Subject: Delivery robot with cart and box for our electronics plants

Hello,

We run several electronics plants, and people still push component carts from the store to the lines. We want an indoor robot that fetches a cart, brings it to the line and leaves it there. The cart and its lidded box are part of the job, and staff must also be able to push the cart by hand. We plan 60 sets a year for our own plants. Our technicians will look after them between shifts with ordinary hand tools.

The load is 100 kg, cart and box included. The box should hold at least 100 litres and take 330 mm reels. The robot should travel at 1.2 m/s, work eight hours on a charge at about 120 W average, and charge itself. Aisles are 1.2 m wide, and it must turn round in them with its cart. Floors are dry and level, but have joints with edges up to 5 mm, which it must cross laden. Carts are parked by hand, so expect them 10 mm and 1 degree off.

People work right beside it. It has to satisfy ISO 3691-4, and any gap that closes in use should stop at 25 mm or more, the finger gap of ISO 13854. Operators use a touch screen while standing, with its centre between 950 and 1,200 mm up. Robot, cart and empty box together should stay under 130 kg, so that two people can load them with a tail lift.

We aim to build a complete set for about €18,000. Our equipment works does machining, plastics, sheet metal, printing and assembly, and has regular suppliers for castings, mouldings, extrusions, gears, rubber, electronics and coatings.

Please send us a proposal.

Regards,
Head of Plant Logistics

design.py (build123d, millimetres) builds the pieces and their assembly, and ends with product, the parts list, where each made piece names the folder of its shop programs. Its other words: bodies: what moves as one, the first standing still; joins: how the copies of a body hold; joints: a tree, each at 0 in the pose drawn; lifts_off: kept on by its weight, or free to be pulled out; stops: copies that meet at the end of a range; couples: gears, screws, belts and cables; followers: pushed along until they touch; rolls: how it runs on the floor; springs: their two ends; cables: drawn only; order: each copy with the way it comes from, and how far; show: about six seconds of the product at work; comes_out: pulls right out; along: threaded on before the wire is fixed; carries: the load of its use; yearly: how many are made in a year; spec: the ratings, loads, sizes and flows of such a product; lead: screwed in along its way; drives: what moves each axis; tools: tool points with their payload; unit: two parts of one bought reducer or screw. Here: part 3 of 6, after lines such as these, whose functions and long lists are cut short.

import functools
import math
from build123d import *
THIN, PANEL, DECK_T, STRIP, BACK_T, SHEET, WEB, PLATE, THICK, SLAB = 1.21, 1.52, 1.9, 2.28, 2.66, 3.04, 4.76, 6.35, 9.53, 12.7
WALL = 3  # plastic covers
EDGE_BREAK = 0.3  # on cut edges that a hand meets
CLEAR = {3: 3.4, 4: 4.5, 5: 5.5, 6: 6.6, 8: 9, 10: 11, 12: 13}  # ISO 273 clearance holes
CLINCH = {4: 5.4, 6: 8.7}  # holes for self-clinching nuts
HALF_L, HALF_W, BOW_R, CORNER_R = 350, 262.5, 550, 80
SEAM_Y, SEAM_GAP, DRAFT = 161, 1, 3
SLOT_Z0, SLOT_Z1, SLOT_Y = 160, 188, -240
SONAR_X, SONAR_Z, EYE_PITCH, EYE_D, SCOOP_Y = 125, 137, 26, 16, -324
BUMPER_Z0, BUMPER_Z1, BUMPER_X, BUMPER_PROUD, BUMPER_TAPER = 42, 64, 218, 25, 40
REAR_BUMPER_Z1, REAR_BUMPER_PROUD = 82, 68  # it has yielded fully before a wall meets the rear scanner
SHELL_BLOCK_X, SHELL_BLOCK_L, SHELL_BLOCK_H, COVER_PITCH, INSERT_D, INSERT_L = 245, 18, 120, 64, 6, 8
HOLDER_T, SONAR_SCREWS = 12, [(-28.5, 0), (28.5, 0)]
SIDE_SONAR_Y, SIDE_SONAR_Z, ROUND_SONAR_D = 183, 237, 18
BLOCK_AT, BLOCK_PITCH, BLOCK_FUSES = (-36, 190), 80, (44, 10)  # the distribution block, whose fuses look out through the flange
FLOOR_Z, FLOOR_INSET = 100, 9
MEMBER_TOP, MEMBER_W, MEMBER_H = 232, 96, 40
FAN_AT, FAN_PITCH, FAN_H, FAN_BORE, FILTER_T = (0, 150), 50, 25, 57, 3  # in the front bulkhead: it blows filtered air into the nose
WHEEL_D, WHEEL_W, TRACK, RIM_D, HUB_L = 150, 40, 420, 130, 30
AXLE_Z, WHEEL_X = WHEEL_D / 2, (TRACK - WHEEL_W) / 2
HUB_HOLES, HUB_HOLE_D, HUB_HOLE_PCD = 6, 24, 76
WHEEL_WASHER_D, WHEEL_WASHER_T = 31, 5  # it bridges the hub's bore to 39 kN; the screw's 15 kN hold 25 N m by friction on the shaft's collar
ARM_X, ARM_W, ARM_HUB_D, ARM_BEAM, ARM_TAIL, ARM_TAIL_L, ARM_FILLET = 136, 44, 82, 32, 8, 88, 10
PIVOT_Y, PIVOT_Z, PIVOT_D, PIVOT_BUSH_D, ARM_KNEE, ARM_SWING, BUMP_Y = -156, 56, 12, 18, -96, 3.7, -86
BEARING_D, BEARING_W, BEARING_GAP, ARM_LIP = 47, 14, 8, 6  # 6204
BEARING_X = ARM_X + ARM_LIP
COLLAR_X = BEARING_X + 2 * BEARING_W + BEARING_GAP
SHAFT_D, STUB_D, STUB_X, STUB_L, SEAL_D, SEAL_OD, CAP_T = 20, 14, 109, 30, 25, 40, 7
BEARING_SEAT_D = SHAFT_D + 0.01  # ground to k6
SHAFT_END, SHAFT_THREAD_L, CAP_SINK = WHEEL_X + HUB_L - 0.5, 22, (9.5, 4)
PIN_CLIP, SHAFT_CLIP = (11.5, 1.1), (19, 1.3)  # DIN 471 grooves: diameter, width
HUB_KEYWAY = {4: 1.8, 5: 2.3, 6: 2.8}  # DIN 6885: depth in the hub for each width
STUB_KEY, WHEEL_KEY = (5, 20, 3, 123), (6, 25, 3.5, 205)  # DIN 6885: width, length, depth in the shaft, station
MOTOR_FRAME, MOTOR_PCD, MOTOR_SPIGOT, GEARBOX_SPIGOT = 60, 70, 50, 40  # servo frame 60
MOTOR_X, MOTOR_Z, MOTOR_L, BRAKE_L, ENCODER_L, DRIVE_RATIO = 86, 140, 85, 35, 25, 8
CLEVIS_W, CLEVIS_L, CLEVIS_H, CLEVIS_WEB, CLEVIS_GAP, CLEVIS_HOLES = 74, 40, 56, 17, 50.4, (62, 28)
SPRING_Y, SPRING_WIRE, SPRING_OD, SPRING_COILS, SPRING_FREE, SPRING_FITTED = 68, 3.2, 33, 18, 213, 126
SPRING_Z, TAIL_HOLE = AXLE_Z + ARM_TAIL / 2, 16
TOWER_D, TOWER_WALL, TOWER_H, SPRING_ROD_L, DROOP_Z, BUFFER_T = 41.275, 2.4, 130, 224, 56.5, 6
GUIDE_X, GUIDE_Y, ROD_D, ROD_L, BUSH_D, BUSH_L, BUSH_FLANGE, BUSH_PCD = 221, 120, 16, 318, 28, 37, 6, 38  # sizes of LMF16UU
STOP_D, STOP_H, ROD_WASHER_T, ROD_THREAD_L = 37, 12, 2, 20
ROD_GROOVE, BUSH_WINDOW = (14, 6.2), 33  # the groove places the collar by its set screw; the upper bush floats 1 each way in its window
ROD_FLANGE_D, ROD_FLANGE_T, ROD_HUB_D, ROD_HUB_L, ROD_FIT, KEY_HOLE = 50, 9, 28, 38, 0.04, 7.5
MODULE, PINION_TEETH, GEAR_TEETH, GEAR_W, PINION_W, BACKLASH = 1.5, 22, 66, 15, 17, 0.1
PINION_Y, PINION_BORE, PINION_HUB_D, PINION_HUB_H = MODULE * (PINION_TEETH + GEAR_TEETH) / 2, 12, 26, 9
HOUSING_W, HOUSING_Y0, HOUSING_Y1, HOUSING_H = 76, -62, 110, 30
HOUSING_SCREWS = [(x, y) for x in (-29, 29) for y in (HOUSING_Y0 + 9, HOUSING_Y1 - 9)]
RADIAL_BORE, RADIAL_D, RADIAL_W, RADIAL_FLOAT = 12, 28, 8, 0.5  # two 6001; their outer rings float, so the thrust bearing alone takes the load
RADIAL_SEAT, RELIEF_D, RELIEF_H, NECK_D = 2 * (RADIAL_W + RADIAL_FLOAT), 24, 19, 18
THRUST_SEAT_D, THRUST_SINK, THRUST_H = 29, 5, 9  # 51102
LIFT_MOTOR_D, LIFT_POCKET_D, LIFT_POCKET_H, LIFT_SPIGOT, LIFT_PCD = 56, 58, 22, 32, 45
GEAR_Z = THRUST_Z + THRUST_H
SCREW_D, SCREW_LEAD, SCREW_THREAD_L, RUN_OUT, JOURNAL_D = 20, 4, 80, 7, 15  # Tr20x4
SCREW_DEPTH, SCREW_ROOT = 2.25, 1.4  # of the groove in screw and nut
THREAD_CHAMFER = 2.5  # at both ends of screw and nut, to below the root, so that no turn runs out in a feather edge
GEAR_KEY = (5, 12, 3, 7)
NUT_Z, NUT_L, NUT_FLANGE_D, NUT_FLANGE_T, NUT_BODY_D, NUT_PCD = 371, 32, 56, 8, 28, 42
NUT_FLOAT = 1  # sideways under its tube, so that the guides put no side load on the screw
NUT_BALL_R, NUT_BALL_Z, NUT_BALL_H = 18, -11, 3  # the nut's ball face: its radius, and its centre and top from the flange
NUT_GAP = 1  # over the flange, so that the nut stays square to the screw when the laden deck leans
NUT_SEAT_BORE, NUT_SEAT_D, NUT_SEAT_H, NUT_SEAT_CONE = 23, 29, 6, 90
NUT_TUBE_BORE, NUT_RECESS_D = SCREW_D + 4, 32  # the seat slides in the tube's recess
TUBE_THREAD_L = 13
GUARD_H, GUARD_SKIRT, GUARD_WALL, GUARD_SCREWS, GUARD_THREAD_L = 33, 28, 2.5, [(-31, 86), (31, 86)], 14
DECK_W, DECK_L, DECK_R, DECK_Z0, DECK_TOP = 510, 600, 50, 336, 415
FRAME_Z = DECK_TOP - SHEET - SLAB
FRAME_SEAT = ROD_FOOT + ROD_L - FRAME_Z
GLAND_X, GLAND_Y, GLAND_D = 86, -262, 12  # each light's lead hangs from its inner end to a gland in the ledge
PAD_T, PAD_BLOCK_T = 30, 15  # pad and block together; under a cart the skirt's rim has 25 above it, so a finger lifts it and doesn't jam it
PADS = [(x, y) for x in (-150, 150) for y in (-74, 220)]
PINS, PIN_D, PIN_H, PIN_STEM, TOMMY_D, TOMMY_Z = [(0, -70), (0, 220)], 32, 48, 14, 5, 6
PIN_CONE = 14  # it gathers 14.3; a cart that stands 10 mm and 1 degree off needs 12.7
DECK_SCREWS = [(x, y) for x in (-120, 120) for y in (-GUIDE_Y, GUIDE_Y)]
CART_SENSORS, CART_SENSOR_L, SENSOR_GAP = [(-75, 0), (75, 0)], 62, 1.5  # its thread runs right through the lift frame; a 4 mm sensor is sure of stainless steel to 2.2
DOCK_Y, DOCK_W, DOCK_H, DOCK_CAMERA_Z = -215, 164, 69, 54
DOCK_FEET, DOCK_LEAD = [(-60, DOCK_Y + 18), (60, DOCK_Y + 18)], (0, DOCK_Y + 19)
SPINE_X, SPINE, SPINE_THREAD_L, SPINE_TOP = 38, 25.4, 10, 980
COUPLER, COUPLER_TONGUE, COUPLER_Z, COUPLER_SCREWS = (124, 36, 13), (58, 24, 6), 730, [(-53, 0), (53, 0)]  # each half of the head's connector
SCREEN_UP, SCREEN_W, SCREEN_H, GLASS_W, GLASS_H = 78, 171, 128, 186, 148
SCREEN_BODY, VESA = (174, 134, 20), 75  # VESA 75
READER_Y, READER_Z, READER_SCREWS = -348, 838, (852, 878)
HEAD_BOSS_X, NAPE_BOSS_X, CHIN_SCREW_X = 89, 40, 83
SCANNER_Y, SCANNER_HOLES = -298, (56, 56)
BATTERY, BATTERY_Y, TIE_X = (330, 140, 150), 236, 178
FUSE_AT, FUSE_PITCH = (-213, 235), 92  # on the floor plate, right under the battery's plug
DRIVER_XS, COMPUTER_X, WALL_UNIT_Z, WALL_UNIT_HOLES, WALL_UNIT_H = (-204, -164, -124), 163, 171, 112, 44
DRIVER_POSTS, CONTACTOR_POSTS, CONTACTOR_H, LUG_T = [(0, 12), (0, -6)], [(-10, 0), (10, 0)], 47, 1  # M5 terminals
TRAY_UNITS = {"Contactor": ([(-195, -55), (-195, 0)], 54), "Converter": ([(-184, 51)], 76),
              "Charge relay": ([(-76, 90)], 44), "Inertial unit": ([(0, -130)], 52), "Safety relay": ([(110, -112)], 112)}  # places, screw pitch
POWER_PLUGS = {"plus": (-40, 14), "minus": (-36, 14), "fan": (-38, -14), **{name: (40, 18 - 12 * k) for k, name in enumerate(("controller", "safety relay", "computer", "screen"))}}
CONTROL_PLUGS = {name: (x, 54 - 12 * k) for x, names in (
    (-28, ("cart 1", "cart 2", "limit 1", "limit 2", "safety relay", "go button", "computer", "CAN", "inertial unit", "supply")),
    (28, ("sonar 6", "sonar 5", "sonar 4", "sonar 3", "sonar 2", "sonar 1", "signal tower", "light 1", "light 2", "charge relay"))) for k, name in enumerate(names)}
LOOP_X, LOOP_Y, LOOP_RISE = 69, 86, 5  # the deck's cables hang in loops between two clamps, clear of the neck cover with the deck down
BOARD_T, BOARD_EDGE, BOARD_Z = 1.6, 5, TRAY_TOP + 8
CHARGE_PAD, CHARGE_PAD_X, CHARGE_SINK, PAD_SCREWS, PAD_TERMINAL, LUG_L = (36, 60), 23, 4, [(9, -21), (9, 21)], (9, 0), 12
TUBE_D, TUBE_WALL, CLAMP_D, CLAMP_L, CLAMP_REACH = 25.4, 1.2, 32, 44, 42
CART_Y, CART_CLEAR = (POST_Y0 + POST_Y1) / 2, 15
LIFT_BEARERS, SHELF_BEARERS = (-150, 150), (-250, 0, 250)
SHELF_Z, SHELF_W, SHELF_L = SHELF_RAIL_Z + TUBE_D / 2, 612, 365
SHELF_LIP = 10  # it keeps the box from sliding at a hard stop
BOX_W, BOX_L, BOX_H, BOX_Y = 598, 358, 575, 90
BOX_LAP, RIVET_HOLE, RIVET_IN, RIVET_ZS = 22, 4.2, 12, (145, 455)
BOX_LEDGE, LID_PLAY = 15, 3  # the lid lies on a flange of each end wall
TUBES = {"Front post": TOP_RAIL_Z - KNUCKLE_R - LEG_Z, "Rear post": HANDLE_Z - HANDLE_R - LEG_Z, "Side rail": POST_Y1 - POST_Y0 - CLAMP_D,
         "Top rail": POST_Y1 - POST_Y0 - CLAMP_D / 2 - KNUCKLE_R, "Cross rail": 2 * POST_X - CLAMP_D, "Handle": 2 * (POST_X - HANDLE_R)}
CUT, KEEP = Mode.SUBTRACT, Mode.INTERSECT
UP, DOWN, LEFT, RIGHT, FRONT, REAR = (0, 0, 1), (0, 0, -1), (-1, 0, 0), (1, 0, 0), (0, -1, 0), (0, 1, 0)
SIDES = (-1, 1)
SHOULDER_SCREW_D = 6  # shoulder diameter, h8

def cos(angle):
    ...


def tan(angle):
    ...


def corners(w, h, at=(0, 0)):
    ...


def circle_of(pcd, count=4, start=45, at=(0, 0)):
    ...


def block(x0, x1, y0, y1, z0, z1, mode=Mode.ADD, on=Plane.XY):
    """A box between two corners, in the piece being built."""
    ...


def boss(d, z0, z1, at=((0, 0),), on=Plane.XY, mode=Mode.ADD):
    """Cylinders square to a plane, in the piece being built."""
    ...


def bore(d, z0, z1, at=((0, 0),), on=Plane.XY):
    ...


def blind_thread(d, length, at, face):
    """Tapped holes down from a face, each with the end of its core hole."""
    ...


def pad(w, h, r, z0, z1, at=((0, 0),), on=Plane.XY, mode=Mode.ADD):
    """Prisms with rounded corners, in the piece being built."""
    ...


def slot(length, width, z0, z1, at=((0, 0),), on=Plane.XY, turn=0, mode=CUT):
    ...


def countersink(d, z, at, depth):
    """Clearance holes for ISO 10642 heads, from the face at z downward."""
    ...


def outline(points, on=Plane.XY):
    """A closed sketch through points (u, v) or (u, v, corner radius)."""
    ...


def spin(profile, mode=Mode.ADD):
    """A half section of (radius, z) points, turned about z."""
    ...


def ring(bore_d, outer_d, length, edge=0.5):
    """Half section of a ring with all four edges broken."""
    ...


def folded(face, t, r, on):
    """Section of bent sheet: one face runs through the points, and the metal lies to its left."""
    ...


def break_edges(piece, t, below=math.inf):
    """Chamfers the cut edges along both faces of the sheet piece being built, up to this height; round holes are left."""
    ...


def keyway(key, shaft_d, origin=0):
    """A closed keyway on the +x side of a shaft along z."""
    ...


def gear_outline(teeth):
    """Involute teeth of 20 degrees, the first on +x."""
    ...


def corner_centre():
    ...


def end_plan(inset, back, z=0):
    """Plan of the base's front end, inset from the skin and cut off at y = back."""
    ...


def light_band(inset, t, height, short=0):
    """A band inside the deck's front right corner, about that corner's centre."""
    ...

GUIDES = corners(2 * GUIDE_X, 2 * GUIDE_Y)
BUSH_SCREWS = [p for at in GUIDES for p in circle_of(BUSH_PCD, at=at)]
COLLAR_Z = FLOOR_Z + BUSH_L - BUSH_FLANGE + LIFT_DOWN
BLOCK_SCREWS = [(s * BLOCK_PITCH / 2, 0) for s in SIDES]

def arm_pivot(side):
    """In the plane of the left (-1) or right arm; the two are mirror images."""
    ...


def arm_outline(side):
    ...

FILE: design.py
def drive_arm(side):
    with BuildPart() as arm:
        extrude(arm_outline(side), amount=ARM_W, dir=UP)
        bore(GEARBOX_SPIGOT, 0, ARM_LIP)
        bore(BEARING_D, ARM_LIP, ARM_W)
        bore(PIVOT_BUSH_D, 0, ARM_W, [arm_pivot(side)])
        ends = arm.faces().sort_by(Axis.Z)
        chamfer([e for face in (ends[0], ends[-1]) for wire in face.inner_wires() for e in wire.edges()], 0.5)
        bore(CLEAR[5], 0, ARM_W, circle_of(MOTOR_PCD))
        bore(TAIL_HOLE, -ARM_TAIL, ARM_TAIL, [(SPRING_Y, ARM_W / 2)], Plane.XZ)
    return arm.part


def make_left_drive_arm():
    return drive_arm(-1)


def make_right_drive_arm():
    return drive_arm(1)


def make_clevis():
    """Standing on the face that meets the floor plate."""
    with BuildPart() as clevis:
        pad(CLEVIS_W, CLEVIS_L, 2, 0, CLEVIS_H)
        block(-CLEVIS_GAP / 2, CLEVIS_GAP / 2, -CLEVIS_L, CLEVIS_L, CLEVIS_WEB, CLEVIS_H, CUT)
        chamfer(clevis.edges().filter_by(Axis.Y).group_by(Axis.Z)[-1].sort_by(Axis.X)[1:3], 0.5)
        bore(PIVOT_D, -CLEVIS_W, CLEVIS_W, [(0, FLOOR_Z - PIVOT_Z)], Plane.YZ)
        bore(CLEAR[5], 0, CLEVIS_H, corners(*CLEVIS_HOLES))
    return clevis.part


PIN_GROOVE = CLEVIS_W / 2 + 0.1


def make_pivot_pin():
    r, neck, lip, end = (PIVOT_D - 0.04) / 2, PIN_CLIP[0] / 2, PIN_GROOVE + PIN_CLIP[1], PIN_GROOVE + 3.5
    half = [(r, PIN_GROOVE), (neck, PIN_GROOVE), (neck, lip), (r, lip), (r, end - 0.8), (r - 0.8, end), (0, end)]
    with BuildPart() as pin:
        spin([(u, -z) for u, z in half[::-1]] + half)
    return pin.part


def make_wheel_shaft():
    stub, seat_r, wheel, collar = (STUB_D - 0.02) / 2, BEARING_SEAT_D / 2, (SHAFT_D - 0.02) / 2, SEAL_D / 2
    groove, shoulder, hub, end = (x - STUB_X for x in (BEARING_X, COLLAR_X, WHEEL_X, SHAFT_END))
    with BuildPart() as shaft:
        spin([(0, 0), (stub - 0.8, 0), (stub, 0.8), (stub, STUB_L - 1), (seat_r - 0.8, STUB_L - 1), (seat_r, STUB_L - 0.2),
              (seat_r, groove - SHAFT_CLIP[1]), (SHAFT_CLIP[0] / 2, groove - SHAFT_CLIP[1]), (SHAFT_CLIP[0] / 2, groove), (seat_r, groove),
              (seat_r, shoulder), (collar, shoulder), (collar, hub - 2), (collar - 0.7, hub), (wheel, hub), (wheel, end - 0.8), (wheel - 0.8, end),
              (4, end), (4, end - SHAFT_THREAD_L), (3.4, end - SHAFT_THREAD_L), (3.4, end - SHAFT_THREAD_L - 4), (0, end - SHAFT_THREAD_L - 4)])
        keyway(STUB_KEY, STUB_D, STUB_X)
        keyway(WHEEL_KEY, SHAFT_D, STUB_X)
    return shaft.part


def make_inner_spacer():
    with BuildPart() as spacer:
        spin(ring(SHAFT_D + 0.2, 27, BEARING_GAP, 0.3))
    return spacer.part


def make_outer_spacer():
    with BuildPart() as spacer:
        spin(ring(40, BEARING_D - 0.2, BEARING_GAP, 0.3))
    return spacer.part


def make_bearing_cap():
    """From the arm's outer face; its spigot bears on the outer ring, and the seal goes in from outside."""
    spigot, r, low = (BEARING_D - 0.06) / 2, ARM_HUB_D / 2, COLLAR_X - ARM_X - ARM_W
    with BuildPart() as cap:
        spin([(17, low), (spigot - 0.4, low), (spigot, low + 0.4), (spigot, 0), (r, 0), (r, CAP_T - 0.5), (r - 0.5, CAP_T),
              (SEAL_OD / 2 + 0.4, CAP_T), (SEAL_OD / 2, CAP_T - 1), (SEAL_OD / 2, -0.3), (17, -0.3)])
        bore(CLEAR[5], 0, CAP_T, circle_of(MOTOR_PCD))
        bore(CAP_SINK[0], CAP_T - CAP_SINK[1], CAP_T, circle_of(MOTOR_PCD))
    return cap.part


def make_wheel_hub():
    a, r = SHAFT_D / 2, RIM_D / 2
    with BuildPart() as hub:
        spin([(a, 0.6), (a + 0.6, 0), (r, 0), (r, WHEEL_W), (r - 7, WHEEL_W), (r - 10, HUB_L), (a + 0.6, HUB_L), (a, HUB_L - 0.6)])
        bore(HUB_HOLE_D, 0, HUB_L, circle_of(HUB_HOLE_PCD, HUB_HOLES, 30))
        block(0, a + HUB_KEYWAY[WHEEL_KEY[0]], -WHEEL_KEY[0] / 2, WHEEL_KEY[0] / 2, 0, HUB_L, CUT)  # DIN 6885 keyway
    return hub.part


def make_wheel_washer():
    with BuildPart() as washer:
        spin(ring(CLEAR[8], WHEEL_WASHER_D, WHEEL_WASHER_T))
    return washer.part


def make_tyre():
    with BuildPart() as tyre:
        spin([(RIM_D / 2, 0), (WHEEL_D / 2, 0, 4), (WHEEL_D / 2, WHEEL_W, 4), (RIM_D / 2, WHEEL_W)])
    return tyre.part


def make_spring():  # drawn as the room that its coils take
    with BuildPart() as spring:
        boss(SPRING_OD, 0, SPRING_FITTED)
        bore(SPRING_OD - 2 * SPRING_WIRE, 0, SPRING_FITTED)
    return spring.part


def make_spring_seat():
    r, spigot = SPRING_OD / 2, SPRING_OD / 2 - SPRING_WIRE - 0.8
    with BuildPart() as piece:
        spin([(5, -6), (spigot - 1, -6), (spigot, -5), (spigot, 0), (r, 0), (r, 5.5), (r - 0.5, 6), (5, 6)])
    return piece.part


def make_droop_buffer():
    with BuildPart() as buffer:
        boss(24, 0, BUFFER_T)
        bore(9.4, 0, BUFFER_T)  # the rubber grips the M10 rod
    return buffer.part


# ---------------------------------------------------------------- Lift

def make_lift_housing():
    motor = [(0, PINION_Y)]
    with BuildPart() as housing:
        pad(HOUSING_W, HOUSING_Y1 - HOUSING_Y0, 8, 0, HOUSING_H, [(0, (HOUSING_Y0 + HOUSING_Y1) / 2)])
        bore(RADIAL_D, 0, RADIAL_SEAT)
        bore(RELIEF_D, 0, RELIEF_H)
        bore(NECK_D, 0, HOUSING_H)
        bore(THRUST_SEAT_D, HOUSING_H - THRUST_SINK, HOUSING_H)
        bore(LIFT_POCKET_D, 0, LIFT_POCKET_H, motor)
        bore(LIFT_SPIGOT, 0, HOUSING_H, motor)
        ends = housing.faces().sort_by(Axis.Z)
        chamfer([e for face in (ends[0], ends[-1]) for wire in face.inner_wires() for e in wire.edges()], 0.5)
        bore(CLEAR[6], 0, HOUSING_H, HOUSING_SCREWS)
        blind_thread(4, GUARD_THREAD_L, GUARD_SCREWS, Plane.XY.offset(HOUSING_H))
        countersink(4, HOUSING_H, circle_of(LIFT_PCD, at=motor[0]), HOUSING_H - LIFT_POCKET_H)
    return housing.part


THREAD_Z = GEAR_W + 4 + RUN_OUT  # collar and run-out above the gear
RADIAL_ZS = [MEMBER_TOP + RADIAL_FLOAT + k * RADIAL_W for k in range(2)]
JOURNAL_SHOULDER, JOURNAL_END = RADIAL_ZS[1] + RADIAL_W - GEAR_Z, RADIAL_ZS[0] + 1 - GEAR_Z  # the lock nut clamps both inner rings against the shoulder


def trapezoid_groove(root_r, outward, top, length):
    """Cuts the right-hand groove of the Tr20x4 thread; on +x it passes half a lead above the top."""
    rise = SCREW_DEPTH + 0.3
    half = [(root_r, SCREW_ROOT / 2), (root_r + outward * rise, SCREW_ROOT / 2 + rise * tan(15))]
    with BuildLine(mode=Mode.PRIVATE) as path:
        Helix(SCREW_LEAD, SCREW_LEAD, root_r)
    turn = sweep(outline(half + [(r, -z) for r, z in half[::-1]], Plane.XZ), path.line, is_frenet=True, mode=Mode.PRIVATE)
    for k in range(math.ceil(length / SCREW_LEAD) + 1):
        add(Pos(0, 0, top - (k + 0.5) * SCREW_LEAD) * turn, mode=CUT)


def lift_screw_section():
    """From the gear's lower face: M10 end, bearing seat, journal, collar, run-out and the thread's blank."""
    b, j, r, top, end = (RADIAL_BORE - 0.01) / 2, (JOURNAL_D - 0.01) / 2, SCREW_D / 2, THREAD_Z + SCREW_THREAD_L, JOURNAL_END - 18
    return [(0, end), (4, end), (5, end + 1), (5, JOURNAL_END - 3), (3.9, JOURNAL_END - 3), (3.9, JOURNAL_END), (b - 0.5, JOURNAL_END), (b, JOURNAL_END + 0.5),
            (b, JOURNAL_SHOULDER), (j - 0.3, JOURNAL_SHOULDER), (j, JOURNAL_SHOULDER + 0.3),
            (j, GEAR_W), (12, GEAR_W), (12, GEAR_W + 4), (7.5, GEAR_W + 4), (r - THREAD_CHAMFER, THREAD_Z),
            (r, THREAD_Z + THREAD_CHAMFER), (r, top - THREAD_CHAMFER), (r - THREAD_CHAMFER, top), (0, top)]


def make_lift_screw():
    with BuildPart() as screw:
        spin(lift_screw_section())
        trapezoid_groove(SCREW_D / 2 - SCREW_DEPTH, 1, THREAD_Z + SCREW_THREAD_L, SCREW_THREAD_L)
        keyway(GEAR_KEY, JOURNAL_D)
    return screw.part


def make_lift_gear():
    with BuildPart() as gear:
        extrude(gear_outline(GEAR_TEETH), amount=GEAR_W, dir=UP)
        a = JOURNAL_D / 2
        spin([(0, 0), (a + 0.5, 0), (a, 0.5), (a, GEAR_W - 0.5), (a + 0.5, GEAR_W), (0, GEAR_W)], CUT)
        block(0, a + HUB_KEYWAY[GEAR_KEY[0]], -GEAR_KEY[0] / 2, GEAR_KEY[0] / 2, 0, GEAR_W, CUT)  # DIN 6885 keyway
    return gear.part


def make_lift_pinion():
    top, a = PINION_W + PINION_HUB_H, PINION_BORE / 2
    with BuildPart() as pinion:
        extrude(gear_outline(PINION_TEETH), amount=PINION_W, dir=UP)
        boss(PINION_HUB_D, PINION_W, top)
        spin([(0, 0), (a + 0.5, 0), (a, 0.5), (a, top - 0.5), (a + 0.5, top), (0, top)], CUT)
        block(0, a + HUB_KEYWAY[4], -2, 2, 0, top, CUT)  # DIN 6885 keyway
        bore(4, 0, PINION_HUB_D, [(0, top - PINION_HUB_H / 2)], Plane.XZ)
    return pinion.part


def make_gear_guard():
    rooms = [(MODULE * (teeth + 2) + 3, [(0, y)]) for teeth, y in ((GEAR_TEETH, 0), (PINION_TEETH, PINION_Y))]
    with BuildPart() as guard:
        for d, at in rooms:
            boss(d + 2 * GUARD_WALL, -GUARD_SKIRT, GUARD_H, at)
        slot(2 * GUARD_SCREWS[1][0] + 10, 10, 0, GUARD_H, [(0, GUARD_SCREWS[1][1])], mode=Mode.ADD)
        for d, at in rooms:
            bore(d, -GUARD_SKIRT, GUARD_H - GUARD_WALL, at)
        block(-HOUSING_W / 2 - 0.5, HOUSING_W / 2 + 0.5, HOUSING_Y0, HOUSING_Y1, -GUARD_SKIRT, 0, CUT)  # a skirt is left at each side of the housing
        for s in SIDES:
            block(-HOUSING_W, HOUSING_W, s * 35, s * HOUSING_W, -GUARD_SKIRT, 0, CUT)
        flat = MOTOR_X - MOTOR_FRAME / 2 - 2  # the drive motors swing past
        block(-flat, flat, HOUSING_Y0, HOUSING_Y1, -GUARD_SKIRT, GUARD_H, KEEP)
        bore(NUT_BODY_D + 2, 0, GUARD_H)
        bore(CLEAR[4], 0, GUARD_H, GUARD_SCREWS)
    return guard.part


def lift_nut_section():
    """From the flange's upper face; it runs from the top of the ball face round to its foot."""
    core, body, flange = (SCREW_D - SCREW_LEAD) / 2, NUT_BODY_D / 2, NUT_FLANGE_D / 2
    top, foot = ((math.sqrt(NUT_BALL_R ** 2 - (z - NUT_BALL_Z) ** 2), z) for z in (NUT_BALL_H, 0))
    return [top, (core + THREAD_CHAMFER, NUT_BALL_H), (core, NUT_BALL_H - THREAD_CHAMFER), (core, THREAD_CHAMFER - NUT_L), (core + THREAD_CHAMFER, -NUT_L),
            (body - 0.5, -NUT_L), (body, 0.5 - NUT_L), (body, -NUT_FLANGE_T), (flange, -NUT_FLANGE_T), (flange, 0), foot]


# Two shoulder screws keep the nut on its tube and from turning, and let it rock and float sideways. So the nut never leaves the deck,
# and the deck's switches and stops are its own: on the lower stop it is still 3 over the screw's collar
NUT_SCREWS, TUBE_SCREWS = circle_of(NUT_PCD, 2), circle_of(NUT_PCD, 2, 135)

NUT_TUBE_Z = NUT_Z + NUT_GAP
NUT_TUBE_L = FRAME_Z + FRAME_SEAT - NUT_TUBE_Z


def make_lift_nut():
    with BuildPart() as nut:
        with BuildSketch(Plane.XZ):
            with BuildLine():
                flanks = Polyline(*lift_nut_section())
                RadiusArc(flanks @ 0, flanks @ 1, NUT_BALL_R)
            make_face()
        revolve(axis=Axis.Z)
        trapezoid_groove((SCREW_D - SCREW_LEAD) / 2 + SCREW_DEPTH, -1, NUT_BALL_H, NUT_L + NUT_BALL_H)
        bore(SHOULDER_SCREW_D + 2 * NUT_FLOAT, -NUT_FLANGE_T, 0, NUT_SCREWS)
    return nut.part


def make_nut_seat():
    """A loose ring whose cone lies on the nut's ball face, and whose flat back carries the tube."""
    a, b, slope = NUT_SEAT_BORE / 2, NUT_SEAT_D / 2, NUT_SEAT_CONE / 2
    mouth = NUT_BALL_R / cos(slope) - (NUT_GAP - NUT_BALL_Z) * tan(slope)
    with BuildPart() as nut_seat:
        spin([(a, 0), (b, 0), (b, NUT_SEAT_H), (mouth, NUT_SEAT_H), (a, NUT_SEAT_H - (mouth - a) / tan(slope))])
        chamfer(nut_seat.edges().filter_by(GeomType.CIRCLE).group_by(SortBy.RADIUS)[-1], EDGE_BREAK)
    return nut_seat.part


def make_nut_tube():
    a = NUT_RECESS_D / 2
    with BuildPart() as tube:
        spin(ring(NUT_TUBE_BORE, NUT_FLANGE_D, NUT_TUBE_L))
        spin([(0, 0), (a + 0.5, 0), (a, 0.5), (a, NUT_SEAT_H), (0, NUT_SEAT_H)], CUT)
        blind_thread(5, TUBE_THREAD_L, [(y, x) for x, y in NUT_SCREWS], Plane.YX)
        blind_thread(5, TUBE_THREAD_L, TUBE_SCREWS, Plane.XY.offset(NUT_TUBE_L))
    return tube.part


FRAME_SEATS = [(ROD_D + 0.1, GUIDES), (NUT_FLANGE_D + 0.2, [(0, 0)])]
ROD_SCREWS = [p for at in GUIDES for p in circle_of(BUSH_PCD, start=0, at=at)]


def make_lift_frame():
    beam, ear = PADS[-1][0] + 30, ROD_FLANGE_D / 2 + 2
    x, near, far = GUIDE_X + ear, GUIDE_Y - ear, GUIDE_Y + ear
    half = [(x, -far), (x, -near), (beam, -near), (beam, near), (x, near), (x, far), (175, far), (175, 245)]
    with BuildPart() as frame:
        extrude(outline([(u, v, 12) for u, v in half] + [(-u, v, 12) for u, v in half[::-1]]), amount=SLAB)
        pad(88, 74, 14, 0, SLAB, [(s * 79, -63) for s in SIDES], mode=CUT)
        pad(88, 48, 14, 0, SLAB, [(s * 79, 50) for s in SIDES], mode=CUT)  # the cable clamp sits behind these
        pad(105, 58, 14, 0, SLAB, [(s * 82, 170) for s in SIDES], mode=CUT)
        bore(SCREW_D + 4, 0, SLAB)
        for d, places in FRAME_SEATS:
            bore(d, 0, FRAME_SEAT, places)
        countersink(5, SLAB, TUBE_SCREWS + ROD_SCREWS, SLAB)
        for d, places in ((5, DECK_SCREWS), (KEY_HOLE, BUSH_SCREWS), (10, PINS), (12, CART_SENSORS)):
            bore(d, 0, SLAB, places)
    return frame.part


def make_rod_flange():
    """Pressed on the rod, it takes the deck's tilting moment: 46 N m press with 12 MPa in the hub, and the four screws keep it shut to 110 N m."""
    a, hub, r = (ROD_D - ROD_FIT) / 2, ROD_HUB_D / 2, ROD_FLANGE_D / 2
    with BuildPart() as flange:
        spin([(a, 0.5), (a + 0.5, 0), (r - 0.5, 0), (r, 0.5), (r, ROD_FLANGE_T), (hub, ROD_FLANGE_T),
              (hub, ROD_HUB_L - 0.5), (hub - 0.5, ROD_HUB_L), (a + 0.5, ROD_HUB_L), (a, ROD_HUB_L - 0.5)])
        bore(5, 0, ROD_FLANGE_T, circle_of(BUSH_PCD, start=0))
        bore(KEY_HOLE, 0, ROD_FLANGE_T, circle_of(BUSH_PCD))  # the driver's way to the upper bush's screws
    return flange.part


def make_bush_ring():
    """A loose tapped ring under the bulkhead's flange: the upper bush is lined up and tightened from above, with a key alone."""
    with BuildPart() as nut_ring:
        boss(BUSH_PCD + 12, 0, PLATE)
        bore(BUSH_D + 0.6, 0, PLATE)
        bore(4, 0, PLATE, circle_of(BUSH_PCD))
    return nut_ring.part


def make_stop_collar():
    with BuildPart() as collar:
        spin(ring(ROD_D + 0.1, STOP_D, STOP_H))
        bore(6, 0, STOP_D, [(0, STOP_H / 2)], Plane.YZ)
    return collar.part


def make_locating_pin():
    r = PIN_D / 2
    with BuildPart() as pin:
        spin([(0, -PIN_STEM), (4, -PIN_STEM), (5, 1 - PIN_STEM), (5, -3), (3.9, -3), (3.9, 0), (r, 0), (r, PIN_H - PIN_CONE), (r - PIN_CONE, PIN_H), (0, PIN_H)])
        bore(TOMMY_D, -r, r, [(0, TOMMY_Z)], Plane.YZ)  # for a tommy bar
    return pin.part


def make_pad_block():
    """It raises the pad; rubber of the full height would sag onto the cart sensors."""
    with BuildPart() as piece:
        pad(44, 48, 6, 0, PAD_BLOCK_T)
    return piece.part


def make_deck_pad():
    with BuildPart() as piece:
        pad(44, 48, 6, 0, PAD_T - PAD_BLOCK_T)
    return piece.part


# ---------------------------------------------------------------- Cart and box

def tube(name):
    with BuildPart() as piece:
        boss(TUBE_D, 0, TUBES[name])
        bore(TUBE_D - 2 * TUBE_WALL, 0, TUBES[name])
    return piece.part


def make_front_post():
    return tube("Front post")


def make_rear_post():
    return tube("Rear post")


def make_side_rail():
    return tube("Side rail")


def make_top_rail():
    return tube("Top rail")


def make_cross_rail():
    return tube("Cross rail")


def make_handle():
    return tube("Handle")


def make_docking_plate():
    with BuildPart() as plate:
        pad(2 * LIFT_BEARERS[1] + 50, SHELF_L, 10, 0, DECK_T, [(0, CART_Y)])
        pad(220, 130, 15, 0, DECK_T, [(0, 110)], mode=CUT)
        bore(PIN_D + 0.6, 0, DECK_T, PINS[:1])
        slot(PIN_D + 10, PIN_D + 0.6, 0, DECK_T, PINS[1:], turn=90)
    return plate.part


def make_cart_shelf(as_cut=False):
    y = SHELF_L / 2
    with BuildPart() as shelf:
        extrude(folded([(-y, SHELF_LIP), (-y, 0), (y, 0), (y, SHELF_LIP)], THIN, 2, Plane.YZ), amount=SHELF_W / 2, both=True)
        fillet(shelf.edges().filter_by(Axis.Y).group_by(Axis.Z)[-1], 4)
        if not as_cut:
            break_edges(shelf, THIN)
    return shelf.part


def make_box_wall(as_cut=False):
    """Half of the box's wall: an end, a long side, and a lap that is riveted inside the other half's end."""
    x, y, top, span = BOX_W / 2, BOX_L / 2, BOX_H - 2 * THIN, BOX_L / 2 - BOX_LAP - 2
    with BuildPart() as wall:
        extrude(folded([(x, 2 + THIN - y), (x, y), (THIN - x, y), (THIN - x, y - BOX_LAP)], THIN, 2, Plane.XY), amount=top)
        block(x - THIN, x, -span - 1.5, span + 1.5, top - 5, top, CUT)  # bend reliefs
        extrude(folded([(x, top - 5), (x, top), (x - BOX_LEDGE, top)], THIN, 2, Plane.XZ), amount=span, both=True)
        for s in SIDES:
            bore(RIVET_HOLE, 0, s * x, [(s * (RIVET_IN - y), z) for z in RIVET_ZS], Plane.YZ)
        if not as_cut:
            break_edges(wall, THIN)
    return wall.part


def make_box_floor():
    x, y = BOX_W / 2, BOX_L / 2
    with BuildPart() as floor:
        extrude(outline([(-x, -y, 2 + THIN), (x, -y), (x, y, 2 + THIN), (-x, y)]), amount=THIN)
    return floor.part


def make_box_lid(as_cut=False):
    y = BOX_L / 2 - THIN - 0.4
    with BuildPart() as lid:
        extrude(folded([(y, -18), (y, THIN), (-y, THIN), (-y, -18)], THIN, 2, Plane.YZ), amount=BOX_W / 2 - THIN - LID_PLAY, both=True)
        pad(BOX_W, BOX_L - 16, 2, 0, THIN)  # each end lies 12 on the wall's flange
        slot(100, 28, 0, THIN, [(s * 220, 0) for s in SIDES], turn=90)
        if not as_cut:
            break_edges(lid, THIN)
    return lid.part


# ---------------------------------------------------------------- Standard parts

def hexagon(across, z0, z1, mode=Mode.ADD, on=Plane.XY):
    with BuildSketch(on.offset(z0)) as flats:
        RegularPolygon(across / 2, 6, major_radius=False)
    extrude(flats.sketch, amount=z1 - z0, dir=on.z_dir, mode=mode)


def shank(d, length):
    return [(0, -length), (0.38 * d, -length), (d / 2, 0.12 * d - length)]


@functools.cache
def make_cap_screw(d, length):  # ISO 4762
    head, key = {4: (7, 3), 5: (8.5, 4), 6: (10, 5), 8: (13, 6)}[d]
    with BuildPart() as screw:
        spin(shank(d, length) + [(d / 2, 0), (head / 2, 0), (head / 2, 0.9 * d), (head / 2 - 0.1 * d, d), (0, d)])
        hexagon(key, 0.45 * d, d, CUT)
    return screw.part


@functools.cache
def make_button_screw(d, length):  # ISO 7380
    head, key = {3: (5.7, 2), 4: (7.6, 2.5), 5: (9.5, 3), 6: (10.5, 4), 8: (14, 5)}[d]
    with BuildPart() as screw:
        spin(shank(d, length) + [(d / 2, 0), (head / 2, 0), (head / 2, 0.1 * d), (0.38 * head, 0.42 * d, 0.6 * d), (0.22 * head, 0.55 * d), (0, 0.55 * d)])
        hexagon(key, 0.2 * d, d, CUT)
    return screw.part


@functools.cache
def make_sunk_screw(d, length):  # ISO 10642
    with BuildPart() as screw:
        spin(shank(d, length) + [(d / 2, -0.62 * d), (1.12 * d, 0), (0, 0)])
        hexagon({4: 2.5, 5: 3, 8: 5}[d], -0.44 * d, 0, CUT)
    return screw.part


@functools.cache
def make_tapping_screw(d, length):
    with BuildPart() as screw:
        spin([(0, -length), (0.1 * d, -length), (d / 2, 0.8 * d - length), (d / 2, 0), (0.95 * d, 0), (0.95 * d, 0.83 * d, 0.4 * d), (0, 0.83 * d)])
        for w, h in ((0.5, 0.1), (0.1, 0.5)):
            block(-w * d, w * d, -h * d, h * d, 0.4 * d, d, CUT)
    return screw.part


def make_set_screw(d, length):  # ISO 4026
    with BuildPart() as screw:
        spin(shank(d, length) + [(d / 2, 0), (0, 0)])
        hexagon(d / 2, -0.5 * d, 0, CUT)
    return screw.part


def make_threaded_rod(d, length):
    with BuildPart() as rod:
        spin(shank(d, length) + [(d / 2, 0), (0, 0)])
    return rod.part


def make_nut(d, across, height, collar=0):
    with BuildPart() as nut:
        hexagon(across, 0, height)
        if collar:  # the nylon insert's crown
            boss(across - 1, height, height + collar)
        bore(d, 0, height + collar)
    return nut.part


@functools.cache
def make_clinch_nut(d):
    body, height = {4: (7.9, 2), 6: (11, 4)}[d]
    with BuildPart() as nut:
        boss(body, 0, height)
        boss(CLINCH[d], -0.9, 0)
        bore(d, -0.9, height)
    return nut.part


def make_insert():
    with BuildPart() as insert:
        boss(INSERT_D, -INSERT_L, 0)
        bore(5, -INSERT_L, 0)
    return insert.part


def make_washer(bore_d, outer_d, t):
    with BuildPart() as washer:
        boss(outer_d, 0, t)
        bore(bore_d, 0, t)
    return washer.part


def make_bearing_ring(bore_d, outer_d, width):
    with BuildPart() as piece:
        spin(ring(bore_d, outer_d, width, min(0.6, width / 10)))
    return piece.part


def make_gland():
    with BuildPart() as gland:
        boss(GLAND_D, -8, 0)
        hexagon(15, 0, 3.5)
        spin([(0, 3.5), (8.4, 3.5), (8.4, 22, 4), (0, 22)])
        bore(3.4, -8, 22)
    return gland.part


def make_grommet(hole, bore_d, flange, t):
    a, b, c = bore_d / 2, hole / 2, flange / 2
    with BuildPart() as grommet:
        spin([(a, -t - 2, 1), (c, -t - 2, 1), (c, -t), (b, -t), (b, 0), (c, 0), (c, 2, 1), (a, 2, 1)])
    return grommet.part


def make_pivot_bush():
    r = (PIVOT_BUSH_D + 0.04) / 2  # s7
    with BuildPart() as bush:
        spin([(PIVOT_D / 2, -9), (r - 0.4, -9), (r, -8.6), (r, 0), (12, 0), (12, 3), (PIVOT_D / 2 + 0.4, 3), (PIVOT_D / 2, 2.6)])
    return bush.part


def make_shaft_seal():
    a, b = (SEAL_D - 0.6) / 2, (SEAL_OD + 0.2) / 2  # lip and rubber jacket as they are before fitting
    with BuildPart() as seal:
        spin([(b, 0), (b, 7), (a + 1.5, 7), (a, 2.5), (a, 1.5), (a + 2, 1), (a + 3, 5), (b - 1.5, 5), (b - 1.5, 0)])
    return seal.part


def make_ball_bush():  # sizes of LMF16UU
    with BuildPart() as bush:
        spin([(r, z - BUSH_FLANGE) for r, z in ring(ROD_D + 0.04, BUSH_D, BUSH_L)])
        spin([(r, z - BUSH_FLANGE) for r, z in ring(BUSH_D - 4, 48, BUSH_FLANGE, 0.3)])
        bore(CLEAR[4], -BUSH_FLANGE, 0, circle_of(BUSH_PCD))
        bore(7.5, -BUSH_FLANGE, -1.9, circle_of(BUSH_PCD))
    return bush.part


def make_guide_rod():
    r, (d, w), z = ROD_D / 2, ROD_GROOVE, COLLAR_Z + STOP_H / 2 - FRAME_Z - FRAME_SEAT
    with BuildPart() as rod:
        end = [(r, -0.8), (r - 0.8, 0), (4, 0), (4, -ROD_THREAD_L), (0, -ROD_THREAD_L)]
        groove = [(r, z - w / 2), (d / 2, z - w / 2), (d / 2, z + w / 2), (r, z + w / 2)]
        spin([(u, -ROD_L - v) for u, v in end[::-1]] + groove + end[:2] + [(0, 0)])
    return rod.part


def make_ring_lug():
    with BuildPart() as lug:
        slot(LUG_L + 10, 10, 0, LUG_T, [(-LUG_L / 2, 0)], mode=Mode.ADD)
        boss(6, 0, 12, [(-LUG_L, 0)])
        bore(5.3, 0, LUG_T)
    return lug.part


def make_cable_clamp():
    with BuildPart() as clamp:
        pad(50, 14, 2, 0, 1.5)
        pad(46, 5, 1, 0, LOOP_RISE + 4)
        block(-20, 20, -3, 3, LOOP_RISE - 2.1, LOOP_RISE + 2.1, CUT)
    return clamp.part


def make_bump_pad():
    with BuildPart() as piece:
        spin([(0, -4), (8.4, -4), (10, 0), (0, 0)])
    return piece.part


# ---------------------------------------------------------------- Bought units

BLOCK_WAYS = {way: 13 * k - 26 for k, way in enumerate(("power board", "socket", "pads", "drives", "battery"))}  # the first three are fused
COUPLER_WAYS = {way: s * (58 - 6 * k) for s, ways in ((-1, ("reader", "stop", "tower", "4G", "screen")), (1, ("chin camera", "reset", "go", "Wi-Fi", "video", "speaker")))
                for k, way in enumerate(ways)}

# Where each lead leaves its piece, in that piece's own coordinates
SOCKETS = {
    "Battery": {"plus": (-188, 28, 104), "minus": (-178, 28, 104), "data": (-188, 40, 104)},
    "Main fuse": {"in": (29, 0, 22), "out": (-29, 0, 22)},
    "Isolator": {"in": (12, 0, -SHEET - 38), "out": (-12, 0, -SHEET - 38)},
    "Distribution block": {f"{pole} {way}": (x, y, 28) for pole, y in (("plus", 10), ("minus", -10)) for way, x in BLOCK_WAYS.items()},
    "Converter": {f"{pole} {way}": (x, y, 28) for pole, x in (("plus", -3), ("minus", 3)) for way, y in (("in", 19), ("out", -19))},
    "Contactor": {"coil": (23, 0, 31)},
    "Terminal screw": {"lead": (0, 0, 2.5)},
    "Bus bar screw": {"lead": (3, 0, 3)},
    "Charge relay": {"in": (-8, 6, 33), "out": (-8, -6, 33), "coil": (8, 0, 33)},
    "Charge lug": {"lead": (-LUG_L, 0, 12)},
    "Charging socket": {"plus": (-5, 0, -33), "minus": (5, 0, -33)},
    "Servo driver": {name: (0, y, WALL_UNIT_H + 4) for name, y in (("encoder", 45), ("control A", 35), ("control B", 27), ("motor", -37))},
    "Motor stator": {"lead": (42, 0, MOTOR_L - 17)},
    "Motor encoder": {"lead": (34, 0, MOTOR_L + BRAKE_L + 16)},
    "Lift motor": {"motor": (-26, 6, -130), "encoder": (-26, -6, -130)},
    "Computer": {name: (18 * (k % 6) - 45, 41 - 82 * (k // 6), WALL_UNIT_H - 8) for k, name in enumerate((
        "mast camera", "chin camera", "reader", "screen", "4G", "Wi-Fi", "scanner", "dock camera", "controller", "supply", "battery", "speaker"))},
    "Scanner": {"safety": (-50, 22, 24), "Ethernet": (50, 22, 24)},
    "Safety relay": {name: (12 * (k % 7) - 36, 26 - 52 * (k // 7), 29) for k, name in enumerate((
        "coil 1", "coil 2", "supply", "rear stop", "rear bumper", "rear scanner", "status", "release", "drives", "head stop", "reset", "front bumper", "scanner"))},
    "Neck socket": {way: (x, -COUPLER[1] / 2, COUPLER[2] / 2) for way, x in COUPLER_WAYS.items()},
    "Neck plug": {way: (x, COUPLER[1] / 2, COUPLER[2] / 2) for way, x in COUPLER_WAYS.items()},
    "Inertial unit": {"lead": (0, 0, 23)},
    "Power board": {name: (x, y, BOARD_T) for name, (x, y) in POWER_PLUGS.items()},
    "Controller board": {name: (x, y, BOARD_T) for name, (x, y) in CONTROL_PLUGS.items()},
    "Fan": {"lead": (-30, 0, FAN_H - 4)},
    "Limit switch": {"lead": (0, 0, -47)},
    "Cart sensor": {"lead": (0, 0, -CART_SENSOR_L)},
    "Twin sonar": {"lead": (0, 0, -18)},
    "Round sonar": {"lead": (8, 0, -16)},
    **dict.fromkeys(("Bumper", "Rear bumper"), {"lead": (0, FLOOR_INSET - STRIP - HALF_L, (BUMPER_Z0 + BUMPER_Z1) / 2)}),
    "Light strip": {"lead": (-101, THIN + WALL + 3 - DECK_R, 0)},
    "Dock camera": {"lead": (0, 12.5, DOCK_LEAD[1] - DOCK_Y - DECK_T)},
    "Mast camera": {"lead": (0, 82.5, -14)},
    "Chin camera": {"lead": (64, 0, -24)},
    "Code reader": {"lead": (0, 0, sum(READER_SCREWS) / 2 - READER_Z)},
    "Touch screen": {"supply": (-8, -20, -SCREEN_BODY[2] - 5), "video": (8, -20, -SCREEN_BODY[2] - 5)},
    "Speaker terminals": {"lead": (0, -21.9, -18.5)},
    "Stop button contacts": {"lead": (4.4, 6.9, -32)},
    "Push button body": {"lead": (0, 0, -37)},
    "Signal tower": {"lead": (0, 0, -14)},
    "Stub antenna": {"lead": (0, 0, -11)},
    "Whip antenna": {"lead": (0, 0, -11)},
}


def make_castor_stem():
    with BuildPart() as head:
        spin([(0, 15), (4, 15), (5, 14), (5, 0), (20, 0, 3), (20, -6.8), (5, -6.8), (5, -14.2), (7.4, -14.2), (5, -16.5), (0, -16.5)])
    return head.part


def make_castor_fork(wheel_d, height, trail, hub, race):
    """The wheel trails toward +x."""
    axle = [(trail, wheel_d / 2 - height)]
    with BuildPart() as fork:
        w = hub / 2 + 2.5
        extrude(folded([(w, -height), (w, -11.5), (-w, -11.5), (-w, -height)], 2.5, 3, Plane.YZ), amount=wheel_d, both=True)
        side = [(-race / 2, -11.5), (-race / 2, -22), (trail - 6, axle[0][1] - 11, 6), (trail + 12, axle[0][1] - 11, 8), (race / 2, -11.5)]
        extrude(outline(side, Plane.XZ), amount=wheel_d, both=True, mode=KEEP)
        boss(race, -11.5, -7)
        bore(10.2, -15, -7)
        boss(8, -w, w, axle, Plane.XZ)
        for s in SIDES:
            hexagon(13, w, w + 5, on=Plane((trail, 0, axle[0][1]), RIGHT, (0, s, 0)))
    return fork.part


def make_castor_wheel(wheel_d, width, hub):
    half = [(4.1, hub / 2 - 0.2), (9, hub / 2 - 0.2), (9, 0.25 * width), (0.33 * wheel_d, 0.25 * width), (0.36 * wheel_d, width / 2), (wheel_d / 2, width / 2, 4)]
    with BuildPart() as wheel:
        spin(half + [(p[0], -p[1], *p[2:]) for p in half[::-1]])
    return wheel.part


def make_gearbox():
    """About the crossing of its two shafts: the output along z, the motor toward +y."""
    h, face, top = MOTOR_FRAME / 2, ARM_X - MOTOR_X, Plane((0, MOTOR_Z - AXLE_Z, 0), RIGHT, REAR)
    with BuildPart() as case:
        pad(MOTOR_FRAME, MOTOR_FRAME, 6, AXLE_Z - MOTOR_Z - h, 0, on=top)
        boss(MOTOR_FRAME - 2, 0, face)
        boss(ARM_HUB_D - 2, face - 12, face)
        boss(GEARBOX_SPIGOT - 0.04, face, face + 2)
        bore(30.2, -16, face + 2)
        bore(24.2, AXLE_Z - MOTOR_Z, 0, on=top)
        bore(MOTOR_SPIGOT + 0.04, -3.5, 0, on=top)
        bore(5, face - 12, face, circle_of(MOTOR_PCD))
        bore(5, -12, 0, circle_of(MOTOR_PCD), top)
    return case.part


def make_gearbox_output():
    end = ARM_X - MOTOR_X + 1.5
    with BuildPart() as output:
        boss(30, -15.9, end)
        bore(STUB_D, STUB_X - MOTOR_X - 1, end)
        block(0, STUB_D / 2 + HUB_KEYWAY[STUB_KEY[0]], -STUB_KEY[0] / 2, STUB_KEY[0] / 2, STUB_X - MOTOR_X - 1, end, CUT)
    return output.part


def make_gearbox_input():
    with BuildPart() as sleeve:
        boss(24, AXLE_Z - MOTOR_Z + 15.5, -4)
        bore(STUB_D, -31, 0)
    return sleeve.part


def motor_section(z0, z1):
    """The square frame, with its corners cut back for the screws."""
    pad(MOTOR_FRAME, MOTOR_FRAME, 4, z0, z1)
    pad(20, 20, 5, max(z0, 7), z1, corners(MOTOR_FRAME - 2, MOTOR_FRAME - 2), mode=CUT)


def make_motor_stator():
    with BuildPart() as stator:
        motor_section(0, MOTOR_L)
        boss(MOTOR_SPIGOT, -3, 0)
        block(30, 42, -10, 10, MOTOR_L - 25, MOTOR_L - 9)  # keyed socket for power and brake
        bore(CLEAR[5], 0, 7, circle_of(MOTOR_PCD))
        bore(STUB_D + 0.1, -3, MOTOR_L)
        bore(31, 11.9, MOTOR_L - 11.9)
    return stator.part


def make_motor_rotor():
    with BuildPart() as rotor:
        boss(STUB_D, -30, MOTOR_L + BRAKE_L - 2)
        boss(30, 12, MOTOR_L - 12)
        boss(44, MOTOR_L + 6, MOTOR_L + 10)  # brake disc
        boss(6, 0, MOTOR_L + BRAKE_L + 12)
    return rotor.part


def make_motor_brake():
    with BuildPart() as brake:
        motor_section(MOTOR_L, MOTOR_L + BRAKE_L)
        bore(STUB_D + 1, MOTOR_L, MOTOR_L + BRAKE_L)
        bore(46, MOTOR_L + 5.8, MOTOR_L + 10.2)
    return brake.part


def make_motor_encoder():
    z = MOTOR_L + BRAKE_L
    with BuildPart() as encoder:
        spin([(3.3, z), (26, z), (26, z + ENCODER_L, 4), (0, z + ENCODER_L), (0, z + 13), (3.3, z + 13)])
        block(24, 40, -7, 7, z + 4, z + 16)  # keyed socket
    return encoder.part


def make_lift_motor():
    r = LIFT_MOTOR_D / 2
    with BuildPart() as case:
        spin([(6.05, 3), (LIFT_SPIGOT / 2 - 0.5, 3), (LIFT_SPIGOT / 2 - 0.02, 2.5), (LIFT_SPIGOT / 2 - 0.02, 0), (r, 0), (r, -40), (r - 2, -40), (r - 2, -43), (r, -43),
              (r, -122), (19, -122), (19, -140, 3), (0, -140), (0, -20.1), (6.05, -20.1)])  # gearhead, motor and encoder
        block(-26, -14, -11, 11, -136, -124)  # keyed socket
        bore(4, -10, 0, circle_of(LIFT_PCD))
    return case.part


def make_lift_motor_shaft():
    """From the pinion's lower face, with its key."""
    with BuildPart() as shaft:
        boss(PINION_BORE - 0.02, MEMBER_TOP + LIFT_POCKET_H - GEAR_Z - 19, PINION_W + PINION_HUB_H)
        slot(16, 4, 3.5, 7.5, [(0, 9)], Plane.YZ, 90, Mode.ADD)
    return shaft.part


def make_proximity_switch(length=47):
    with BuildPart() as switch:
        spin([(0, 0), (5.2, 0), (6, -0.8), (6, 5 - length), (4, 5 - length), (3, -length), (0, -length)])
    return switch.part


def make_battery():
    w, l, h = BATTERY
    with BuildPart() as battery:
        pad(w, l, 8, 0, h)
        fillet(battery.edges().group_by(Axis.Z)[-1], 3)
        block(-w / 2 - 30, -w / 2, 22, 46, 104, 135)  # keyed socket for both poles and the BMS, behind the tie rod
        block(-55, 55, l / 2 - 18, l / 2, h - 40, h - 15, CUT)  # grip
    return battery.part


def make_scanner():
    with BuildPart() as scanner:
        pad(80, 80, 10, 0, 44)
        spin([(0, 44), (31, 44), (34, 78), (34, 88, 4), (0, 88)])
        bore(5, 0, 9, corners(*SCANNER_HOLES))
        boss(13, -50, 50, [(22, 24)], Plane.YZ)  # an M12 socket at each side
    return scanner.part


def make_servo_driver():
    with BuildPart() as driver:
        pad(30, WALL_UNIT_HOLES + 10, 3, 0, 2)
        block(-16, 16, -49, 49, 2, WALL_UNIT_H)
        for z in range(8, WALL_UNIT_H - 6, 7):  # cooling fins
            block(-16, -11, -49, 49, z, z + 4, CUT)
        for y0, y1 in ((-47, -27), (-22, -17), (23, 49)):  # keyed motor socket, blade fuse, keyed signal sockets
            block(-6, 6, y0, y1, WALL_UNIT_H, WALL_UNIT_H + 4)
        boss(10, WALL_UNIT_H, WALL_UNIT_H + 4, DRIVER_POSTS)
        bore(5, WALL_UNIT_H - 5, WALL_UNIT_H + 4, DRIVER_POSTS)
        bore(CLEAR[4], 0, 2, [(0, s * WALL_UNIT_HOLES / 2) for s in SIDES])
    return driver.part


def make_computer():
    with BuildPart() as computer:
        pad(122, WALL_UNIT_HOLES + 10, 4, 0, 2)
        block(-61, 61, -49, 49, 2, WALL_UNIT_H - 10)
        for x in range(-56, 57, 8):  # cooling fins
            block(x - 1.5, x + 1.5, -30, 30, 2, WALL_UNIT_H)
        pad(13, 9, 1, 2, WALL_UNIT_H - 8, [p[:2] for p in SOCKETS["Computer"].values()])  # their plugs stand above and below the scanner's slot
        bore(CLEAR[4], 0, 2, corners(100, WALL_UNIT_HOLES))
    return computer.part


def tray_foot(name, width):
    unit_foot(TRAY_UNITS[name][1], width)


def unit_foot(pitch, width):
    pad(pitch + 11, width, 4, 0, 3)
    bore(CLEAR[4], 0, 3, [(s * pitch / 2, 0) for s in SIDES])


def make_contactor():
    with BuildPart() as unit:
        tray_foot("Contactor", 22)
        boss(40, 0, 42)
        boss(10, 42, CONTACTOR_H, CONTACTOR_POSTS)  # main terminals
        bore(5, CONTACTOR_H - 9, CONTACTOR_H, CONTACTOR_POSTS)
        block(-1, 1, -14, 14, 42, 50)
        block(18, 23, -6, 6, 26, 36)  # socket for coil and mirror contact
    return unit.part


def make_precharge_resistor():
    """Its two lugs lie on the contactor's terminals."""
    with BuildPart() as resistor:
        block(-20, 20, -26, -16, 0, 9)
        slot(27, 10, 0, LUG_T, [(x, -8.5) for x, _ in CONTACTOR_POSTS], turn=90, mode=Mode.ADD)
        bore(5.3, 0, LUG_T, CONTACTOR_POSTS)
    return resistor.part


def make_distribution_block():
    """Its terminals are at the back; its fuses stand out through the sheet that it is screwed to."""
    with BuildPart() as unit:
        pad(BLOCK_PITCH + 11, 30, 4, 0, 8)
        bore(4, 0, 8, BLOCK_SCREWS)
        pad(66, 36, 3, 0, 24)
        boss(8, 24, 28, [p[:2] for p in SOCKETS["Distribution block"].values()])  # a row for each pole
        block(-31, 31, -1, 1, 24, 32)
        pad(*BLOCK_FUSES, 2, -SHEET, 0)
        pad(11, 3.6, 1, -SHEET - 5, 0, [(13 * k, 0) for k in (-1, 0, 1)])  # blade fuses
    return unit.part


def make_converter():
    with BuildPart() as unit:
        tray_foot("Converter", 30)
        pad(64, 52, 3, 0, 24)
        for y in range(-10, 11, 5):  # cooling fins
            block(-32, 32, y - 1.5, y + 1.5, 19, 24, CUT)
        pad(14, 8, 1, 24, 28, [(0, -19), (0, 19)])  # keyed sockets
    return unit.part


def make_neck_socket():
    (w, h, t), (tongue_w, tongue_h, depth), screws = COUPLER, COUPLER_TONGUE, [(s * SPINE_X, 0) for s in SIDES]
    with BuildPart() as half:
        pad(w, h, 2, 0, t)
        pad(tongue_w + 0.4, tongue_h + 0.4, 3, t - depth - 0.5, t, mode=CUT)
        bore(CLEAR[4], 0, t, screws)
        bore(8.5, 4, t, screws)
        bore(4, 2, t, COUPLER_SCREWS)
    return half.part


def make_neck_plug():
    (w, h, t), (tongue_w, tongue_h, depth) = COUPLER, COUPLER_TONGUE
    with BuildPart() as half:
        pad(w, h, 2, 0, t)
        pad(tongue_w, tongue_h, 3, -depth, 0)
        chamfer(half.edges().group_by(Axis.Z)[0], 1)
        bore(CLEAR[4], 0, t, COUPLER_SCREWS)
    return half.part


def make_main_fuse():
    with BuildPart() as unit:
        unit_foot(FUSE_PITCH, 20)
        pad(78, 26, 4, 0, 16)
        pad(36, 22, 3, 16, 26)
        boss(9, 16, 22, [(-29, 0), (29, 0)])
    return unit.part


def make_charge_relay():
    with BuildPart() as unit:
        tray_foot("Charge relay", 18)
        pad(30, 30, 2, 0, 28)
        pad(24, 22, 1, 28, 33)  # keyed socket
    return unit.part


def make_inertial_unit():
    with BuildPart() as unit:
        tray_foot("Inertial unit", 24)
        pad(38, 36, 3, 0, 18)
        boss(10, 18, 23)
    return unit.part


def make_safety_relay():
    with BuildPart() as unit:
        tray_foot("Safety relay", 24)
        pad(98, 70, 2, 0, 23)
        pad(88, 10, 1, 23, 29, [(0, -26), (0, 26)])  # plug-in terminals
    return unit.part


def make_fan():
    with BuildPart() as fan:
        pad(60, 60, 4, 0, 25)
        bore(FAN_BORE, 0, 25)
        boss(26, 1, 25)
        with PolarLocations(20, 7):
            with Locations(Location((0, 0, 11), (40, 0, 0))):
                Box(15, 15, 1)
        block(-29, 29, -2, 2, 22, 25)
        block(-2, 2, -29, 29, 22, 25)
        bore(4, 0, 25, corners(FAN_PITCH, FAN_PITCH))
    return fan.part


def make_fan_filter():
    with BuildPart() as unit:
        pad(60, 60, 4, 0, FILTER_T)
        boss(FAN_BORE, 0, 9)  # the mat in its clip-on cap
        bore(CLEAR[4], 0, FILTER_T, corners(FAN_PITCH, FAN_PITCH))
    return unit.part


def make_charging_socket():
    """The panel's outer face is z = 0."""
    with BuildPart() as unit:
        spin([(0, -28), (10, -28), (10, -14), (11, -14), (11, 0), (14, 0), (14, 3), (12, 3), (12, 8, 2), (0, 8)])
        boss(5, -33, -28, [(-5, 0), (5, 0)])
    return unit.part


def make_isolator():
    """The panel's outer face is z = 0."""
    with BuildPart() as switch:
        pad(46, 46, 6, -SHEET - 30, -SHEET)
        boss(22, -SHEET, 8)
        pad(20, 7, 2, 8, 24)
        boss(14, -SHEET - 38, -SHEET - 30, [(-12, 0), (12, 0)])  # studs in their rubber boots
    return switch.part


def make_round_sonar():
    with BuildPart() as sonar:
        r, barb = ROUND_SONAR_D / 2 + 0.15, -WALL - 0.2
        spin([(0, -20), (8, -20), (8, -7), (r + 0.6, barb), (r, barb), (r, 0), (11.5, 0), (10.5, 2), (7.5, 2), (7.5, 1.4), (0, 1.4)])
    return sonar.part


def make_twin_sonar():
    eyes = [(s * EYE_PITCH / 2, 0) for s in SIDES]
    with BuildPart() as sonar:
        pad(46, 20, 2, -HOLDER_T, -0.1)
        pad(65, 12, 3, -HOLDER_T - 2, -HOLDER_T)
        bore(CLEAR[3], -HOLDER_T - 2, -HOLDER_T, SONAR_SCREWS)
        boss(EYE_D, -1, 4, eyes)
        bore(EYE_D - 3, 3, 4, eyes)
        block(-6, 6, -3, 3, -18, -12)
    return sonar.part


def contact_edge(proud, top):
    """It switches after 3 and yields 20 more; the laden robot stops in 17 from the creep speed of 0.15 m/s."""
    (x, y), front = corner_centre(), -HALF_L - proud
    half = [(BUMPER_X, SLOT_Y), (BUMPER_X, y - math.sqrt((CORNER_R + 2) ** 2 - (BUMPER_X - x) ** 2)), (BUMPER_X - BUMPER_TAPER, front)]
    with BuildPart() as strip:
        extrude(end_plan(-proud, -SEAM_Y, BUMPER_Z0), amount=top - BUMPER_Z0, dir=UP)
        ends = strip.faces().sort_by(Axis.Z)
        fillet(ends[0].edges().sort_by(Axis.Y)[:-1] + ends[-1].edges().sort_by(Axis.Y)[:-1], 5)
        extrude(end_plan(FLOOR_INSET - STRIP, 1 - SEAM_Y), amount=FLOOR_Z, dir=UP, mode=CUT)
        extrude(outline(half + [(0, front - 1)] + [(-u, v) for u, v in half[::-1]]), amount=FLOOR_Z, dir=UP, mode=KEEP)
    return strip.part


def make_bumper():
    return contact_edge(BUMPER_PROUD, BUMPER_Z1)


def make_rear_bumper():
    return contact_edge(REAR_BUMPER_PROUD, REAR_BUMPER_Z1)


def make_light_strip():
    with BuildPart() as strip:
        light_band(THIN + WALL, 3, 10, 2)
    return strip.part


def make_mast_camera():
    with BuildPart() as camera:
        pad(30, 165, 5, -34, 0)
        bore(11, -1.5, 0, [(0, y) for y in (-38, 12, 38)])
    return camera.part

def make_chin_camera():
    with BuildPart() as camera:
        pad(150, 16, 3, -WALL - 1, -0.3)
        pad(152, 19, 3, -24, -WALL - 0.5)
        pad(2 * CHIN_SCREW_X + 10, 11, 3, -14, -12)
        bore(CLEAR[3], -14, -12, [(s * CHIN_SCREW_X, 0) for s in SIDES])
    return camera.part


def make_dock_camera():
    with BuildPart() as camera:
        slot(90, 25, 0, 25, mode=Mode.ADD)
        bore(10, 24, 25, [(x, 0) for x in (-25, 0, 25)])
        bore(4, 0, 8, [(s * 22.5, 0) for s in SIDES])
    return camera.part


def make_touch_screen():
    w, h, depth = SCREEN_BODY
    with BuildPart() as screen:
        pad(GLASS_W, GLASS_H, 3, 0, 2)
        pad(w, h, 2, -depth, 0)
        pad(SCREEN_W + 3, SCREEN_H + 3, 1, 1, 2, mode=CUT)
        block(-15, 15, -20, -6, -depth - 8, -depth)  # socket
        bore(4, -depth, 8 - depth, corners(VESA, VESA))
    return screen.part


def make_screen_panel():
    with BuildPart() as panel:
        block(-SCREEN_W / 2, SCREEN_W / 2, -SCREEN_H / 2, SCREEN_H / 2, 1, 2)
    return panel.part


def make_code_reader():
    """Its back lies on x = 0."""
    with BuildPart() as reader:
        block(-24, 0, -22, 22, -52, 52)
        fillet(reader.edges().filter_by_position(Axis.X, -25, -1), 6)
        block(-19, -6, -22, -21, 10, 42, CUT)  # window
        bore(4, -9, 0, [(0, z - READER_Z) for z in READER_SCREWS], Plane.YZ)
    return reader.part
